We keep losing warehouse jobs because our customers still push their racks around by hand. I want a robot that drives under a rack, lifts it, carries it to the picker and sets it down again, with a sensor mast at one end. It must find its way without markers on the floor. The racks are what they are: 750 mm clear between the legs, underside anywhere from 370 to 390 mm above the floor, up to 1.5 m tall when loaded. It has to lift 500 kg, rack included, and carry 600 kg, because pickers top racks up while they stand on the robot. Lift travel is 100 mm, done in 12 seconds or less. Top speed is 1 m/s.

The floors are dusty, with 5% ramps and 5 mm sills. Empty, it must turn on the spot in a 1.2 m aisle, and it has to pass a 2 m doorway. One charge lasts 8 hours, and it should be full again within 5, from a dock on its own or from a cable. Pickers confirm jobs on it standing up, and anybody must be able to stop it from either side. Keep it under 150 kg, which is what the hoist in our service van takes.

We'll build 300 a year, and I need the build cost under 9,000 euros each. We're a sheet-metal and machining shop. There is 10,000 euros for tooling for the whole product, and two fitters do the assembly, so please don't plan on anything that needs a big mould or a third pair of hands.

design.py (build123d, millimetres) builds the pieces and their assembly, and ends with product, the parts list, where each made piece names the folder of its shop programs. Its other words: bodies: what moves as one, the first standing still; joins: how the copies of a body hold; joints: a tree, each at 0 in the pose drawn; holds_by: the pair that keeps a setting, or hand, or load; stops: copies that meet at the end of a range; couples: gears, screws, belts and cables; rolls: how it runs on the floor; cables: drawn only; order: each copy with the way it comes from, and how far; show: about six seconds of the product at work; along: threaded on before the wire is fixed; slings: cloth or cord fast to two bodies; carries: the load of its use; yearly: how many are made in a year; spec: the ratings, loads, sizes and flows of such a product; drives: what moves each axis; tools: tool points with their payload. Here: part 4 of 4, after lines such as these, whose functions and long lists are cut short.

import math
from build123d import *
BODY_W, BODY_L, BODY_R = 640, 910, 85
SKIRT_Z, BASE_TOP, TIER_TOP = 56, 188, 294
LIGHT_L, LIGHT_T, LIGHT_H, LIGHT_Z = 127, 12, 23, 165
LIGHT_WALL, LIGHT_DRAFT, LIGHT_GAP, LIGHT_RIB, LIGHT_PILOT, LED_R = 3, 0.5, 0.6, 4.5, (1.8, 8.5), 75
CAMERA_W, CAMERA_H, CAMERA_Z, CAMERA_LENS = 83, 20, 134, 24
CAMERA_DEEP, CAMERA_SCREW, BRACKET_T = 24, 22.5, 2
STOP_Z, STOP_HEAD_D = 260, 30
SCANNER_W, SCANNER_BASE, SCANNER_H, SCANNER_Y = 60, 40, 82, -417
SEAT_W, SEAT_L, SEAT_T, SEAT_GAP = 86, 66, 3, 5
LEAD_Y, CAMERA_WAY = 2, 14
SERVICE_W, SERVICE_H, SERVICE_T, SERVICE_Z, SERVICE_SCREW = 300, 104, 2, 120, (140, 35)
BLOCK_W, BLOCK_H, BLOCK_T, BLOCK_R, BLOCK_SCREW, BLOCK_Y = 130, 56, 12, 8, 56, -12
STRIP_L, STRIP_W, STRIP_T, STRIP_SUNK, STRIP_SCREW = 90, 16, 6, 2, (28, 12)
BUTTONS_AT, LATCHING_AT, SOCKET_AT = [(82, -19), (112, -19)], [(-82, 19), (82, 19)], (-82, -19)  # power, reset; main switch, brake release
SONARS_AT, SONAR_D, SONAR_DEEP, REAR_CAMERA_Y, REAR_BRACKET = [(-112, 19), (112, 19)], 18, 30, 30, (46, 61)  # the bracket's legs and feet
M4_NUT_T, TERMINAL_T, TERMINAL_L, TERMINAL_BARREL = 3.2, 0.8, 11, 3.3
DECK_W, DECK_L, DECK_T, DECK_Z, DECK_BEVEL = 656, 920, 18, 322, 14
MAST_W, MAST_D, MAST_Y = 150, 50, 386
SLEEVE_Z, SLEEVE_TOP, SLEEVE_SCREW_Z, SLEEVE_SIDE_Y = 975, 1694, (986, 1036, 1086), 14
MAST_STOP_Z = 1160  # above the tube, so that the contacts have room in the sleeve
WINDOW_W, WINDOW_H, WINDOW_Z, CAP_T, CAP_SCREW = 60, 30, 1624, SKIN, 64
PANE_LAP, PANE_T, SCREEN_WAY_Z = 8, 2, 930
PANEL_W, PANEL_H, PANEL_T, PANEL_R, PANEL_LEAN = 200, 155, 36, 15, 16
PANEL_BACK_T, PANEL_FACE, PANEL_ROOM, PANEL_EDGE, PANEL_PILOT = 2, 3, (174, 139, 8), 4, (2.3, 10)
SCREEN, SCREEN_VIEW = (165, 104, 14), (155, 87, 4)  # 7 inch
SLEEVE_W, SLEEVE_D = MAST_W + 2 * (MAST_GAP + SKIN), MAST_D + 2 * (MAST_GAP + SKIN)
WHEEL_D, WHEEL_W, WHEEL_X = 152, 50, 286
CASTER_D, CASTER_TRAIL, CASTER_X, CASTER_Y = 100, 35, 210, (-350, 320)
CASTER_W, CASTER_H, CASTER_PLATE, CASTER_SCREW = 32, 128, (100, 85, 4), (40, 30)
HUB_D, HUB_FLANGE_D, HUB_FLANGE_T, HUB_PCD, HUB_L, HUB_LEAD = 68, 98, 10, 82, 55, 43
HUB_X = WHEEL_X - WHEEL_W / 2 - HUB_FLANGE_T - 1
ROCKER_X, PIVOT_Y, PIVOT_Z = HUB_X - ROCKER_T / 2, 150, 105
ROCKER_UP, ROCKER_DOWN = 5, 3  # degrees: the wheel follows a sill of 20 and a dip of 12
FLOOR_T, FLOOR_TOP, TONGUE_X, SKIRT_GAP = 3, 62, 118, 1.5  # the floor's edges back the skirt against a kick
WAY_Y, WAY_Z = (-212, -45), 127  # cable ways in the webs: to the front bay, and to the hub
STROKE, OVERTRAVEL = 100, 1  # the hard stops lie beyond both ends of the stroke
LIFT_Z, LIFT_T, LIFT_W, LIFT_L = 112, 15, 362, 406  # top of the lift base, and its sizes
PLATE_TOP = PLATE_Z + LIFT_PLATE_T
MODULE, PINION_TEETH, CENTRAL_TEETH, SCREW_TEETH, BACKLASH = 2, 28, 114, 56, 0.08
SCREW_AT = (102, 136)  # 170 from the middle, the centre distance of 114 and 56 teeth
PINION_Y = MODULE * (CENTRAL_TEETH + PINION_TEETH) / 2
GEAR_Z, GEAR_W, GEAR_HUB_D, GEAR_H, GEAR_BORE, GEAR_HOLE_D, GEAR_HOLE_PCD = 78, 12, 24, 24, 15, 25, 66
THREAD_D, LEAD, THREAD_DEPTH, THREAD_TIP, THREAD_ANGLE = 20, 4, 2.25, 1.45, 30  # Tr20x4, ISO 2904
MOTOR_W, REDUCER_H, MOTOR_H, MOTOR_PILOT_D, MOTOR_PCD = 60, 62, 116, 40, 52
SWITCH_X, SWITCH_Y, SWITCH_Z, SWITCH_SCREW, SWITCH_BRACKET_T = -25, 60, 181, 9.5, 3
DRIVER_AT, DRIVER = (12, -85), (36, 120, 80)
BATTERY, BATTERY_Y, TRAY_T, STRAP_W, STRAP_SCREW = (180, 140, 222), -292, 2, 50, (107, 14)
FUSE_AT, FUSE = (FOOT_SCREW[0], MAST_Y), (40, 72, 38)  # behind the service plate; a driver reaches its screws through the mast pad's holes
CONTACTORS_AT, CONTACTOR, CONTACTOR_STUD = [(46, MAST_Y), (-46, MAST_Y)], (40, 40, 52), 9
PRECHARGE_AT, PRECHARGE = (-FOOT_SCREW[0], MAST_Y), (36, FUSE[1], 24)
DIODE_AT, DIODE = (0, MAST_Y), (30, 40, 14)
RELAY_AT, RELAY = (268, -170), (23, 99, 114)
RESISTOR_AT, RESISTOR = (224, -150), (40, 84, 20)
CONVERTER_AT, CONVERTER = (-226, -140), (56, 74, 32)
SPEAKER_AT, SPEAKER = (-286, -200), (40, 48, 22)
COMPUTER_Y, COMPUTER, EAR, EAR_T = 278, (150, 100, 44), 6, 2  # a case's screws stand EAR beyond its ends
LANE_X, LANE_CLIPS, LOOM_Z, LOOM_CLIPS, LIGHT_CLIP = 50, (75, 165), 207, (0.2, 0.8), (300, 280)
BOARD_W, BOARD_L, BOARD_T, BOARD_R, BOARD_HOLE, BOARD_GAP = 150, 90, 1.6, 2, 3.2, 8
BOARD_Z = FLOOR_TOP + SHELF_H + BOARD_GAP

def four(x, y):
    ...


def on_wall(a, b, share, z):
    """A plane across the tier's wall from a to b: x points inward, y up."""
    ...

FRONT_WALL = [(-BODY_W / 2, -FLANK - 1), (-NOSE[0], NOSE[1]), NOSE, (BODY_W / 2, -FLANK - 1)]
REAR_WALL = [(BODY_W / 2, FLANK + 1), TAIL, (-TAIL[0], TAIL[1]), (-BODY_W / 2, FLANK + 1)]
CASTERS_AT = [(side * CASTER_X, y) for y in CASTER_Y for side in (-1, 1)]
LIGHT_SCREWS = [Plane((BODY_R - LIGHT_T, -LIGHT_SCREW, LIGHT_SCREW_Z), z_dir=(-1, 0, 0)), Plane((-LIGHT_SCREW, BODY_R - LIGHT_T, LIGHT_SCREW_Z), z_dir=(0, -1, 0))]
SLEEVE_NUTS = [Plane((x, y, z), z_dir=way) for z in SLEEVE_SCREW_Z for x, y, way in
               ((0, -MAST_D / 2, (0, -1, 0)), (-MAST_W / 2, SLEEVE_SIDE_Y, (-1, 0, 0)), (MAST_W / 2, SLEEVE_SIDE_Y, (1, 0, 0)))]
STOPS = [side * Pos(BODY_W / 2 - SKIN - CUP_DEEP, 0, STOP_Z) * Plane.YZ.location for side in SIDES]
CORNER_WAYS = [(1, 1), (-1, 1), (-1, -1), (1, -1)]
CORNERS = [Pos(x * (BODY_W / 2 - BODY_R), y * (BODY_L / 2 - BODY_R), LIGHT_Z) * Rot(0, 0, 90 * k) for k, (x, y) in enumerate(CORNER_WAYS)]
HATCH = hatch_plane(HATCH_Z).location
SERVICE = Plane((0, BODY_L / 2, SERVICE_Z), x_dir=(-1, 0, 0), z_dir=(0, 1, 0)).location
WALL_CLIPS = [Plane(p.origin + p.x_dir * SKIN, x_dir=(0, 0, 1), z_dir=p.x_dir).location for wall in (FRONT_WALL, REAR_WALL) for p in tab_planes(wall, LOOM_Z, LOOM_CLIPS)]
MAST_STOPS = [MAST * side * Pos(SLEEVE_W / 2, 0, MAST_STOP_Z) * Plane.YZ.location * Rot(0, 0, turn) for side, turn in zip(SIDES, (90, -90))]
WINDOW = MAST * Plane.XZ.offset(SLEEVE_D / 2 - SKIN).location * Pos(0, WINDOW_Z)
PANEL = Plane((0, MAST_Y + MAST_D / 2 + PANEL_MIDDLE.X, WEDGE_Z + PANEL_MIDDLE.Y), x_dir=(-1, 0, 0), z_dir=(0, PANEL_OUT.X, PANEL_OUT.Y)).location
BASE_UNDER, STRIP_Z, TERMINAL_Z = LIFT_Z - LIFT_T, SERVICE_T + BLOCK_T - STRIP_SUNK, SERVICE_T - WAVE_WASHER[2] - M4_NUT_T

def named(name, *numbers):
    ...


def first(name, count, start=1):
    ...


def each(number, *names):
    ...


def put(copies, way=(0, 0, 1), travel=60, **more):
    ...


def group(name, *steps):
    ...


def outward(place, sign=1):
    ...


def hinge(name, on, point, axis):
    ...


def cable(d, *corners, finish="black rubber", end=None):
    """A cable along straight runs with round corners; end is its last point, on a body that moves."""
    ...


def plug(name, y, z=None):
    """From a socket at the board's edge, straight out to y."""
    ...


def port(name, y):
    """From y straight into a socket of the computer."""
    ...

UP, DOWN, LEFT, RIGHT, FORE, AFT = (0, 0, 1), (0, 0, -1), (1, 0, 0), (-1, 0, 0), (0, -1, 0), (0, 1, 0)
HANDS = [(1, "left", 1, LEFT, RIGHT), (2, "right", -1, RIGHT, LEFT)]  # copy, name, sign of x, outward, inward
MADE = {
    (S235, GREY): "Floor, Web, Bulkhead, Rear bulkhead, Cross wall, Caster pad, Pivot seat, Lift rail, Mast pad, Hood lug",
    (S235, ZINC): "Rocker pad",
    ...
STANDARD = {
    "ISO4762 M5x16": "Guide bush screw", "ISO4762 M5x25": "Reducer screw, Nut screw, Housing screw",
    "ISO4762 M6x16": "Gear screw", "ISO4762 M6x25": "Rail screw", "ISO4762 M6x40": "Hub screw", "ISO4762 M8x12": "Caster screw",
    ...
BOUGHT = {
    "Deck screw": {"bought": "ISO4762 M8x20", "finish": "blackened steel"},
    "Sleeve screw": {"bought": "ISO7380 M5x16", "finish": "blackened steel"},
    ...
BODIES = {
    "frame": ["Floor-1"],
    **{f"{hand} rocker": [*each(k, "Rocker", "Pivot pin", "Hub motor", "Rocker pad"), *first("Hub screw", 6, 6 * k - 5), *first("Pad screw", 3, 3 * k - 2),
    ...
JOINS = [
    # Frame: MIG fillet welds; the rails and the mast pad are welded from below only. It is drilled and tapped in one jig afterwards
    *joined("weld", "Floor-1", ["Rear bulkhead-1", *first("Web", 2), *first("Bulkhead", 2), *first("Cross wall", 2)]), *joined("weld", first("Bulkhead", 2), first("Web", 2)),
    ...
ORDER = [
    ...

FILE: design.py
    put("@shelf", UP, 270), put(first("Shelf screw", 4), UP, 270),
    put("Battery tray-1", UP, 270), put("Battery pad-1", UP, 270), put("Battery-1", UP, 270), put(first("Battery strap", 2), UP, 270), put(first("Strap screw", 4), UP, 270),
    *[group(f"{name} scanner", put(f"Scanner seat-{k}"), put([f"{name.title()} scanner-1", f"Scanner hood-{k}"]), put(first("Scanner screw", 2, 2 * k - 1), DOWN)) for k, name in ((1, "low"), (2, "top"))],
    group("rear skirt", put("Rear skirt-1"), put(first("Service nut", 4), FORE, 20)),
    *[group(f"{end} wall", put(f"{end.title()} wall-1"), put(first("Cover nut", 4, k), DOWN, 20)) for end, k in (("front", 1), ("rear", 5))],
    *[group(f"{hand} cup", put(f"Stop cup-{k}"), put(f"Cup floor-{k}", back)) for k, hand, _, _, back in HANDS],
    group("hood", put("Top plate-1"), put(first("Seat nut", 4), DOWN, 20), put([*first("Light back", 4), "Camera bracket-1"], DOWN), put("Skirt-1", DOWN, 250),
          put("@rear skirt", AFT, 140), put("@front wall", UP, 120), put("@rear wall", UP, 120),
          *[put(f"@{hand} cup", back) for _, hand, _, _, back in HANDS], put(first("Hatch lug", 2), outward(HATCH, -1), 30),
          *[step for k, (x, y) in enumerate(CORNER_WAYS, 1) for step in (put(f"Light strip-{k}", (x, y, 0)), put(f"Corner light-{k}", (x, y, 0), 120))],
          *[put(f"Light screw-{k}", outward(place), 30) for k, place in enumerate((p * s.location for p in CORNERS for s in LIGHT_SCREWS), 1)],
          put("Hatch-1", outward(HATCH)), put(first("Hatch screw", 2), outward(HATCH)),
          *[step for k, _, _, out, back in HANDS for step in (put(each(k, "Stop body", "Stop head"), out), put(f"Stop nut-{k}", back, 30), put(f"Stop contacts-{k}", back, 30))],
          put(["Depth camera-1", *first("Camera lens", 3)], FORE), put(first("Camera screw", 2), AFT, 30),
          *[put(f"Hood clip-{k}", outward(p), 30) for k, p in enumerate(WALL_CLIPS, 1)], put(first("Hood clip", 4, 9), DOWN, 140),
          put("Scanner grommet-1", UP, 120), put(first("Seat spacer", 4), UP, 120), put("@low scanner", UP, 120), put(first("Seat screw", 4), UP, 130)),
    put("@hood", UP, 280), put(first("Hood screw", 4), UP, 150), put("Tier cover-1"), put(first("Cover screw", 8)), put("Bellows-1"),
    group("service", put("Service plate-1"), put("Rear bracket-1", FORE), put("Charging block-1", AFT), put(first("Block screw", 2), FORE), put(first("Charging strip", 2), AFT), put(first("Strip screw", 4), AFT),
          put(first("Strip washer", 4), FORE), put(first("Strip nut", 4), FORE), put(first("Ring terminal", 2), FORE), put(first("Strip nut", 2, 5), FORE),
          put(["Depth camera-2", *first("Camera lens", 3, 4)], AFT), put(first("Camera screw", 2, 3), FORE), put(first("Ultrasonic sensor", 2), AFT), put(first("Sensor nut", 2), FORE),
          *[step for name in ("Main switch", "Release switch") for step in (put(each(1, f"{name} body", f"{name} cap"), AFT), put(f"{name} nut-1", FORE))],
          put("Charging socket-1", FORE), put("Charging socket nut-1", AFT), *[put(each(k, "Button body", "Button cap"), AFT) for k in (1, 2)], put(first("Button nut", 2), FORE)),
    group("panel", put("Panel housing-1"), put("Screen-1", outward(PANEL, -1))),
    group("pane", put("Mast window-1"), put("Antenna-1", AFT)),
    group("cap", put("Mast cap-1"), put(first("Seat nut", 4, 5), DOWN, 20), put("Scanner grommet-2"), put(first("Seat spacer", 4, 5)), put("@top scanner"), put(first("Seat screw", 4, 5), UP, 110)),
    group("sleeve", put("Mast sleeve-1"), put("Sleeve back-1", AFT), put(first("Cap lug", 2)),
          *[step for k, _, _, out, back in HANDS for step in (put(each(k + 2, "Stop body", "Stop head"), out), put(f"Stop nut-{k + 2}", back, 30), put(f"Stop contacts-{k + 2}", back, 30))],
          {"put": ["@pane"], "path": [[0, 10, 0], [0, 0, 110]]}, put("@cap"), put(first("Cap screw", 2), UP, 110)),
    group("mast", put("Mast foot-1"), put("Mast tube-1"), put("Mast socket-1", FORE, 100), put("Socket back-1", AFT), put(first("Mast gusset", 2), FORE), put("Panel wedge-1", AFT), put("Panel back-1", outward(PANEL)),
          *[put(f"Mast nut-{k}", outward(p.location), 15) for k, p in enumerate(SLEEVE_NUTS, 1)],
          {"put": ["Screen grommet-1"], "path": [[0, 15, 0], [0, 0, 260]]}, put("Screen grommet-2", outward(PANEL)), put("@panel", outward(PANEL)), put(first("Panel screw", 6), outward(PANEL, -1), 20), put("@sleeve", UP, 200),
          *[put(named("Sleeve screw", k, k + 3, k + 6), way) for k, way in ((1, FORE), (2, RIGHT), (3, LEFT))], put("Mast plug-1", FORE)),
    # The mast's leads are plugged into the computer and the control board through the service opening
    put("@mast", UP, 160), put(first("Foot washer", 4), UP, 200), put(first("Foot screw", 4), UP, 200), put("@service", AFT), put(first("Service screw", 4), AFT),
    {"put": ["Deck-1"], "path": [[0, 0, 30], [0, -950, 0]]}, put(first("Deck screw", 12)),
]

# Rails
#   38.4 V, 40 A: battery, with its own fuse -> two 6 mm2 leads -> main fuse in the fuse block. The main switch turns the pack's output on and off.
#   Charging, 43.2 V 6.5 A: the strips and the socket each have their own input of the diode, so each is dead while the other charges -> 10 A way.
#     The charger's plug bridges the socket's third pin to minus, and the board then refuses to arm.
#   38.4 V drive bus, 43 A peak, as it never lifts and drives at once: main fuse -> contactor 1 -> contactor 2 -> 20 A ways, 2.5 mm2 -> each hub's own driver
#     (10.2 A, 21.5 A peak; it feeds that hub's brake and encoder) and the lift driver (12 A, 30 A peak; motor and brake, encoder, braking resistor).
#     Contactor 1 and the precharge unit, which bridges contactor 2 with 10 ohm, close first: 4.3 A at most. Contactor 2 follows after 0.3 s.
#   24 V, 6 A: 5 A way -> converter -> computer (scanners, both cameras, screen, speaker, antenna) and control board.
#   Control board, 24 V 1 A: CAN to both hubs and the lift driver; both limit switches; both ultrasonic sensors; four lights; the buttons; serial link to the computer.
#     Its plugs are JST XH 2 (supply), XH 3 (charger), and PH 2 (precharge), 3 (sensors), 4 (CAN, mast stops), 5 (computer), 6 (contactors), 7 (buttons), 8 (hood), 12 (safety relay).
#   Stop: each button opens both channels of the safety relay, whose two outputs feed one contactor each: the bus is cut twice, and the spring brakes close.
#     It starts again only by the reset button, which lies in series with both contactors' mirror contacts, so a welded contactor is found.
#   Brake release: its switch takes 24 V off the safety relay and gives it to both hubs' brakes. With no power at all, the two jack screws
#     are turned down from the top plate until the drive wheels are off the floor.
# The hood's leads lie in its own clips and are plugged in from above. Plugs, ties and the slack behind the service plate are left out
PLUG_LEVEL, LEAD_Z, LOW_Z, LANE_END, FUSE_TOP = BOARD_Z + BOARD_T + 3.5, WHEEL_D / 2 + HUB_D / 2 - 5, 117.5, 192, FLOOR_TOP + FUSE[2]
POWER_X, SIGNAL_X, LOOP_Z = HUB_X - HUB_LEAD + 6, HUB_X - HUB_LEAD - 6, 174  # a hub's two leads, and the top of their loop
FUSE_Y, DIODE_Y, STUD_Z = (MAST_Y - FUSE[1] / 2, MAST_Y + FUSE[1] / 2), MAST_Y + DIODE[1] / 2, FLOOR_TOP + CONTACTOR[2] + 6
DRIVER_Y, DRIVER_TOP = (DRIVER_AT[1] - DRIVER[1] / 2, DRIVER_AT[1] + DRIVER[1] / 2), LIFT_Z + DRIVER[2]
PACK_X, PACK_Z, CONVERTER_TOP, K_X, STUD_Y = BATTERY[0] / 2 + 8, 84, FLOOR_TOP + CONVERTER[2], CONTACTORS_AT[0][0], (MAST_Y - CONTACTOR_STUD, MAST_Y + CONTACTOR_STUD)
TERMINAL_X, TERMINAL_Y, BUTTON_Y = STRIP_SCREW[0] + TERMINAL_L, BODY_L / 2 + TERMINAL_Z - TERMINAL_BARREL / 2, BODY_L / 2 + SERVICE_T - 37
PLUS_Z, MINUS_Z, SOCKET_Y, SOCKET_Z = SERVICE_Z + BLOCK_Y + STRIP_SCREW[1], SERVICE_Z + BLOCK_Y - STRIP_SCREW[1], BODY_L / 2 - 12, SERVICE_Z + SOCKET_AT[1]
LED_X, LED_Y = (v / 2 - BODY_R + LED_R * math.sqrt(0.5) for v in (BODY_W, BODY_L))
LOOM = [on_wall(*wall, share, 0).from_local_coords((9, 0, 0)) for wall, share in ((FRONT_WALL[2:], 0.13), (FRONT_WALL[2:], 0.98), (REAR_WALL[:2], 0.02), (REAR_WALL[:2], 0.36), (REAR_WALL[:2], 0.9))]
MAST_STOP_X = SLEEVE_W / 2 - 39  # where the wires enter a mast stop's contacts
RED, BLUE, DATA = "red rubber", "blue rubber", "grey rubber"


def from_fuses(x, z, y, level, lane):
    """From the fuse block, up past the shelf at x, and from y into a lane on the lift base."""
    across = [(x, y, level), (lane, y, level)] if lane < 0 else [(x, y, level), (lane, LANE_END, level)]
    return (x, FUSE_Y[0], z), (x, 320, z), (x, 255, level), *across


def to_hub(d, hand, side, x, y, lane, level, *start, **more):
    """Down a lane, through the web, and in a loop to the hub."""
    return cable(d, *start, (side * lane, y, level), (side * 130, y, level), (side * 165, y, WAY_Z), (side * x, y, WAY_Z), (side * x, y, LOOP_Z), (side * x, y + 24, LOOP_Z),
                 end=[f"{hand} rocker", [side * x, 0, LEAD_Z], DOWN], **more)


def to_converter(lane, y, z, x):
    """Down a lane, through the web, and into the converter's top."""
    return (lane, y, LOW_Z), (-110, y, LOW_Z), (-160, y, z), (x, y, z), (x, -165, z), (x, -165, CONVERTER_TOP)


def loom(side, z, *corners):
    return [(side * LOOM[k].X, LOOM[k].Y, z) for k in corners]


def hood_plug(side, x, y, z):
    """Down from the loom into the socket at the board's end."""
    return (side * x, COMPUTER_Y + y, z), (side * x, COMPUTER_Y + y, PLUG_LEVEL), (side * BOARD_W / 2, COMPUTER_Y + y, PLUG_LEVEL)


def to_panel(place, y, end):
    """From y straight to the back of a part on the service plate."""
    return (-place[0], y, SERVICE_Z + place[1]), (-place[0], end, SERVICE_Z + place[1])


CABLES = [
    # Supply
    cable(5, *from_fuses(102, 82, 214, LOW_Z, 45.5), (45.5, -206, LOW_Z), (120, -206, LOW_Z), (120, -239, PACK_Z), (PACK_X, -239, PACK_Z), finish=RED),
    cable(5, *from_fuses(108, 82, 211, LOW_Z, 51), (51, -200, LOW_Z), (128, -200, LOW_Z), (128, -220, 111), (128, -247, PACK_Z), (PACK_X, -247, PACK_Z), finish=BLUE),
    cable(3, *reversed(to_panel(LATCHING_AT[0], 404, BUTTON_Y)), (114, 380, 124), (114, 255, LOW_Z), (114, 208, LOW_Z), (55.5, 186, LOW_Z), (55.5, -194, LOW_Z), (136, -194, LOW_Z), (136, -215, LOW_Z),
          (136, -243, 90), (PACK_X, -243, 90), finish=DATA),
    cable(5, (88, STUD_Y[0], FUSE_TOP), (88, STUD_Y[0], 140), (K_X, STUD_Y[0], 140), (K_X, STUD_Y[0], STUD_Z), finish=RED),
    cable(5, (K_X, STUD_Y[1], STUD_Z), (K_X, STUD_Y[1], 140), (-K_X, STUD_Y[1], 140), (-K_X, STUD_Y[1], STUD_Z), finish=RED),
    cable(5, (-K_X, STUD_Y[0], STUD_Z), (-K_X, STUD_Y[0], 152), (100, STUD_Y[0], 152), (100, STUD_Y[0], FUSE_TOP), finish=RED),
    *[cable(3, (-K_X - 4, y, STUD_Z - 3), (-69, y, STUD_Z - 3), (-69, y, 76), (PRECHARGE_AT[0] + PRECHARGE[0] / 2, y, 76), finish=RED) for y in STUD_Y],
    cable(5, *from_fuses(96, 72, 218, 114, -40)[:-1], (-40, 218, LOW_Z), *to_converter(-40, -217, 125, -236), finish=RED),
    cable(5, *reversed(to_converter(-46, -212, 121, -222)), (-46, LANE_END, LOW_Z), (-100, 214, LOW_Z), (-100, 255, LOW_Z), (-100, 312, 74), (-100, 347, 74), *port("supply", 347)),
    cable(4, *plug("supply", 212), (-51.5, 185, LOW_Z), *to_converter(-51.5, -207, 125, -208)),
    # Charging
    cable(3, (-TERMINAL_X, TERMINAL_Y, PLUS_Z), (-56, TERMINAL_Y, PLUS_Z), (-56, 428, PLUS_Z), (-10, 428, 72), (-10, DIODE_Y, 72), finish=RED),
    cable(3, (-SOCKET_AT[0] - 3, SOCKET_Y, SOCKET_Z - 2), (-SOCKET_AT[0] - 3, 430, SOCKET_Z - 2), (0, 430, 72), (0, DIODE_Y, 72), finish=RED),
    cable(3, (10, DIODE_Y, 70), (10, 436, 70), (84, 436, 70), (84, FUSE_Y[1], 70), finish=RED),
    cable(3, (TERMINAL_X, TERMINAL_Y, MINUS_Z), (52, TERMINAL_Y, MINUS_Z), (70, 441, 76), (110, 441, 76), (110, FUSE_Y[1], 76), finish=BLUE),
    cable(3, *[(3 - SOCKET_AT[0], y, SOCKET_Z - 2) for y in (SOCKET_Y, 438)], *[(3 - SOCKET_AT[0], y, 94) for y in (428, FUSE_Y[1])], finish=BLUE),
    cable(3, *plug("charger", 345), (72, 360, 110), (72, 415, 110), *[(-SOCKET_AT[0], y, SOCKET_Z + 4) for y in (432, SOCKET_Y)], finish=DATA),
    # Drives
    to_hub(7, "left", 1, POWER_X, -49, 59, WAY_Z, *from_fuses(114, 94, 212, WAY_Z, 59)),
    to_hub(7, "right", -1, POWER_X, -49, 59, WAY_Z, *from_fuses(98, 94, 209, WAY_Z - 2, -59)),
    *[to_hub(5, hand, s, SIGNAL_X, -40, 60.5, LOW_Z, *plug(f"{hand} hub", 212), (s * 60.5, 182, LOW_Z), finish=DATA) for _, hand, s, _, _ in HANDS],
    cable(7, *from_fuses(106, 94, 216, WAY_Z, 40.5), (40.5, 40, WAY_Z), (22, 10, WAY_Z), (22, DRIVER_Y[1], WAY_Z)),
    cable(5, *plug("lift driver", 215), (39.5, 182, LOW_Z), (39.5, 15, LOW_Z), (26, -10, LOW_Z), (26, DRIVER_Y[1], LOW_Z), finish=DATA),
    cable(4, (22, DRIVER_Y[0], 136), (22, -207, 136), (160, -207, 131), (214, -207, 131), (214, -178, 131), (214, -178, FLOOR_TOP + RESISTOR[2]), finish=BLUE),
    *[cable(d, (x, y, DRIVER_TOP), (x, y, z), (0, 45, z), (0, PINION_Y - MOTOR_W / 2 - 12, z)) for d, x, y, z in ((7, 6, -45, LIFT_Z + REDUCER_H + 70), (5, 18, -70, LIFT_Z + REDUCER_H + 100))],
    *[cable(3, *plug(name, 205), (x, 185, WAY_Z), (x, 104, WAY_Z), (x, 104, z), (SWITCH_X - 8, 82, z), (SWITCH_X - 8, SWITCH_Y + 6.3, z), finish=DATA)
      for name, x, z in (("lower switch", -39, SWITCH_Z), ("upper switch", -43, SWITCH_Z + STROKE))],
    # Stop circuit and service plate
    cable(8, *plug("safety relay", 205), (49.5, 182, WAY_Z), (49.5, -214, WAY_Z), (RELAY_AT[0] - RELAY[0] / 2, -214, WAY_Z), finish="yellow rubber"),
    *[cable(4, *plug(f"contactor {k}", 340), (x, 340, 102), (x, y - CONTACTOR[0] / 2 + 1, 102)) for k, (x, y) in enumerate(CONTACTORS_AT, 1)],
    cable(3, *plug("precharge", 354), (-90, 354, PLUG_LEVEL), (-90, 372, 110), (-90, 372, FLOOR_TOP + PRECHARGE[2])),
    *[cable(3, *[(x + k, y, z) for x, y, z in plug("buttons", 340 + k)], *to_panel(place, 400, BUTTON_Y), finish=DATA) for k, place in zip((0, -4, 4), [*BUTTONS_AT, LATCHING_AT[1]])],
    *[cable(3, *plug(f"{hand} sonar", 335), *to_panel(place, 380, BODY_L / 2 + SERVICE_T - SONAR_DEEP), finish=DATA) for hand, place in zip(("left", "right"), SONARS_AT)],
    # Hood
    *[c for _, hand, s, _, _ in HANDS for c in (
        cable(4, (s * 241, 19, STOP_Z + 5), (s * LOOM[3].X, 60, STOP_Z + 5), *loom(s, STOP_Z + 5, 3), *loom(s, LOOM_Z + 3, 3, 4), *hood_plug(s, 110, 6, LOOM_Z + 3), finish="yellow rubber"),
        cable(3, (s * LED_X, -LED_Y, LIGHT_Z + 3), (s * LED_X, -LED_Y, 152), (s * 306, -345, 152), (s * 306, -310, 176), (s * 306, -50, 176), (s * 306, -50, LOOM_Z - 9),
              *loom(s, LOOM_Z - 9, 2, 4), *hood_plug(s, 118, -6, LOOM_Z - 9)),
        cable(3, (s * LED_X, LED_Y, LIGHT_Z + 3), (s * LED_X, LED_Y, 152), (s * 300, 345, 152), (s * 300, 310, 176), (s * 300, 30, 176), (s * 300, 30, LOOM_Z - 3),
              *loom(s, LOOM_Z - 3, 2, 4), *hood_plug(s, 114, 0, LOOM_Z - 3)))],
    *[cable(5, *start, (s * LOOM[0].X, start[-1][1], start[-1][2]), *loom(s, start[-1][2], 0), *loom(s, LOOM_Z + 10, 0, 1, 2, 4), (s * 84, 300, LOOM_Z + 10), (s * 84, 300, 146), (s * 60, 347, 146), *port(name, 347), finish=DATA)
      for name, s, start in (("front camera", -1, [(0, y, CAMERA_Z) for y in (CAMERA_DEEP - BODY_L / 2, -400)]), ("low scanner", 1, [(0, SCANNER_Y + LEAD_Y, z) for z in (BASE_TOP + SEAT_GAP + SEAT_T, 160)]))],
    # Computer and mast
    cable(4, *plug("computer", 347), *port("board", 347), finish=DATA),
    cable(3, (SPEAKER_AT[0], -212, FLOOR_TOP + SPEAKER[2]), (SPEAKER_AT[0], -212, 131), (-51, -212, 131), (-51, -180, WAY_Z), (-51, 186, WAY_Z), (-108, 208, WAY_Z), (-108, 255, WAY_Z), (-108, 312, 90), (-108, 340, 90), *port("speaker", 340)),
    cable(5, *[(0, y, SERVICE_Z + REAR_CAMERA_Y) for y in (BODY_L / 2 + SERVICE_T - CAMERA_DEEP, 408)], *port("rear camera", 408), finish=DATA),
    cable(5, *reversed(port("top scanner", MAST_Y)), (14, MAST_Y, 1500), (0, MAST_Y + LEAD_Y, 1580), (0, MAST_Y + LEAD_Y, SLEEVE_TOP + CAP_T + SEAT_GAP + SEAT_T), finish=DATA),
    cable(6, *reversed(port("screen", MAST_Y)), (-10, MAST_Y, 700), (0, MAST_Y, 800), (0, MAST_Y, SCREEN_WAY_Z), (0, MAST_Y + 48, SCREEN_WAY_Z), (PANEL * Pos(0, 0, -26)).position,
          (PANEL * Pos(0, 0, PANEL_T - PANEL_FACE - SCREEN[2])).position),
    cable(3, *reversed(port("antenna", MAST_Y)), (-22, MAST_Y, WINDOW_Z), (WINDOW * Pos(-22, 0, -PANE_T - 2)).position),
    # The mast's two stops lie in series: up to the left one, and across to the right one
    cable(4, *plug("mast stops", MAST_Y), (37, MAST_Y, 1100), (MAST_STOP_X, MAST_Y - 5, 1120), (MAST_STOP_X, MAST_Y - 5, MAST_STOP_Z - 19), finish="yellow rubber"),
    cable(4, *[(s * MAST_STOP_X, MAST_Y + y, MAST_STOP_Z + z) for s, y, z in ((1, -5, 19), (1, -12, 45), (-1, -12, 45), (-1, -5, 19))], finish="yellow rubber"),
]

SWIVELS, CASTER_WHEELS = [f"caster swivel {k}" for k in range(1, 5)], [f"caster wheel {k}" for k in range(1, 5)]


def drive_to(distance):
    return {"roll": distance, **{name: round(math.degrees(2 * distance / CASTER_D)) for name in CASTER_WHEELS}}


product = {
    "name": "600 kg lifting mobile robot with sensor mast",
    "yearly": 300,
    "pieces": {
        **{name: {"folder": name.lower().replace(" ", "_"), "material": material, "finish": finish} for (material, finish), names in MADE.items() for name in names.split(", ")},
        **{name: {"bought": size} for size, names in STANDARD.items() for name in names.split(", ")},
        **BOUGHT,
    },
    "bodies": BODIES,
    "joins": JOINS,
    "joints": [
        *[{**hinge(f"{hand} rocker", "frame", (s * ROCKER_X, PIVOT_Y, PIVOT_Z), LEFT), "range": [-ROCKER_UP, ROCKER_DOWN], "holds_by": "load"} for _, hand, s, _, _ in HANDS],
        *[hinge(f"{hand} wheel", f"{hand} rocker", (s * WHEEL_X, 0, WHEEL_D / 2), LEFT) for _, hand, s, _, _ in HANDS],
        *[hinge(name, on, (x, y, CASTER_H), UP) for name, on, (x, y) in zip(SWIVELS, ("frame", "frame", "right rocker", "left rocker"), CASTERS_AT)],
        *[hinge(name, on, (x + CASTER_TRAIL, y, CASTER_D / 2), FORE) for name, on, (x, y) in zip(CASTER_WHEELS, SWIVELS, CASTERS_AT)],
        {"name": "lift", "type": "slide", "on": "frame", "moves": "deck", "at": [0, 0, PLATE_TOP], "axis": UP, "range": [-OVERTRAVEL, STROKE + OVERTRAVEL]},
        *[hinge(f"lift screw {k}", "frame", (x, y, LIFT_Z), UP) for k, (x, y) in enumerate(four(*SCREW_AT), 1)],
        hinge("central gear", "frame", (0, 0, GEAR_Z), UP), hinge("pinion", "frame", (0, PINION_Y, GEAR_Z), UP),
        # A stop button latches when pressed and is turned to release it
        *[{"name": f"{hand} {name}", "type": "slide", "on": "frame", "moves": f"{hand} {name}", "at": list(places[k - 1].position), "axis": back, "range": [0, 5]}
          for name, places in (("stop", STOPS), ("mast stop", MAST_STOPS)) for k, hand, _, _, back in HANDS],
        *[{"name": name, "type": "slide", "on": "frame", "moves": name, "at": list((SERVICE * Pos(p)).position), "axis": FORE, "range": [0, 2.5]} for name, p in zip(("power button", "reset button", "main switch", "brake release"), BUTTONS_AT + LATCHING_AT)],
    ],
    "stops": [
        {"joint": "lift", "at": -OVERTRAVEL, "between": ["Lift plate-1", "Stop post-1"]}, {"joint": "lift", "at": STROKE + OVERTRAVEL, "between": ["Guide bush-1", "Guide cap-1"]},
        *[{"joint": f"{hand} rocker", "at": end, "between": [f"Rocker-{k}", f"Bumper-{2 * k - front}"]} for k, hand, *_ in HANDS for end, front in ((-ROCKER_UP, 1), (ROCKER_DOWN, 0))],
    ],
    # The drive runs the other way: the pinion turns the central gear, this all four screws, and they the nuts
    "couples": [
        *[{"follows": f"lift screw {k}", "drive": "lift", "ratio": -360 / LEAD, "between": [f"Lift screw-{k}", f"Lift nut-{k}"]} for k in range(1, 5)],
        {"follows": "central gear", "drive": "lift screw 1", "ratio": -SCREW_TEETH / CENTRAL_TEETH, "between": ["Central gear-1", "Screw gear-1"]},
        {"follows": "pinion", "drive": "central gear", "ratio": -CENTRAL_TEETH / PINION_TEETH, "between": ["Pinion-1", "Central gear-1"]},
    ],
    "slings": [["Bellows-1", "frame", "deck"]],
    "rolls": {"along": FORE, "wheels": [[f"{hand} wheel", f"Drive wheel-{k}"] for k, hand, *_ in HANDS]},
    "drives": [
        *[{"joint": f"{hand} wheel", "by": each(k, "Hub motor", "Drive wheel"), "rated": 23, "peak": 50, "speed": 754, "brake": True} for k, hand, *_ in HANDS],  # 1 m/s
        # 1.27 N m x 20 x 0.85 on four greased Tr20x4 screws of 30% efficiency gives 10 kN. Each light barrier trips 5 to 9 mm before its end; the encoder counts the rest.
        {"joint": "lift", "by": ["Lift reducer-1", "Reducer shaft-1"], "rated": 9000, "peak": 14000, "speed": 10, "brake": True},
    ],
    "tools": [{"on": "Deck-1", "at": [0, 0, DECK_Z + DECK_T], "payload_kg": 500}],
    "carries": [{"on": ["Deck-1"], "newtons": 5900}],
    "cables": CABLES,
    "order": ORDER,
    "show": [
        {"move": {name: 90 for name in SWIVELS}, "light": True, "seconds": 0.5},
        {"move": drive_to(500), "seconds": 1.2},
        {"move": {"lift": STROKE}, "seconds": 1.7},
        {"move": drive_to(1000), "seconds": 1.2},
        {"move": {"lift": 0}, "seconds": 1.7},
    ],
    "spec": {"grams": 135000, "size": [DECK_W, None, SLEEVE_TOP + CAP_T + SEAT_GAP + SEAT_T + SCANNER_H], "volts": 38.4, "watts": 130, "run_hours": 8},
}
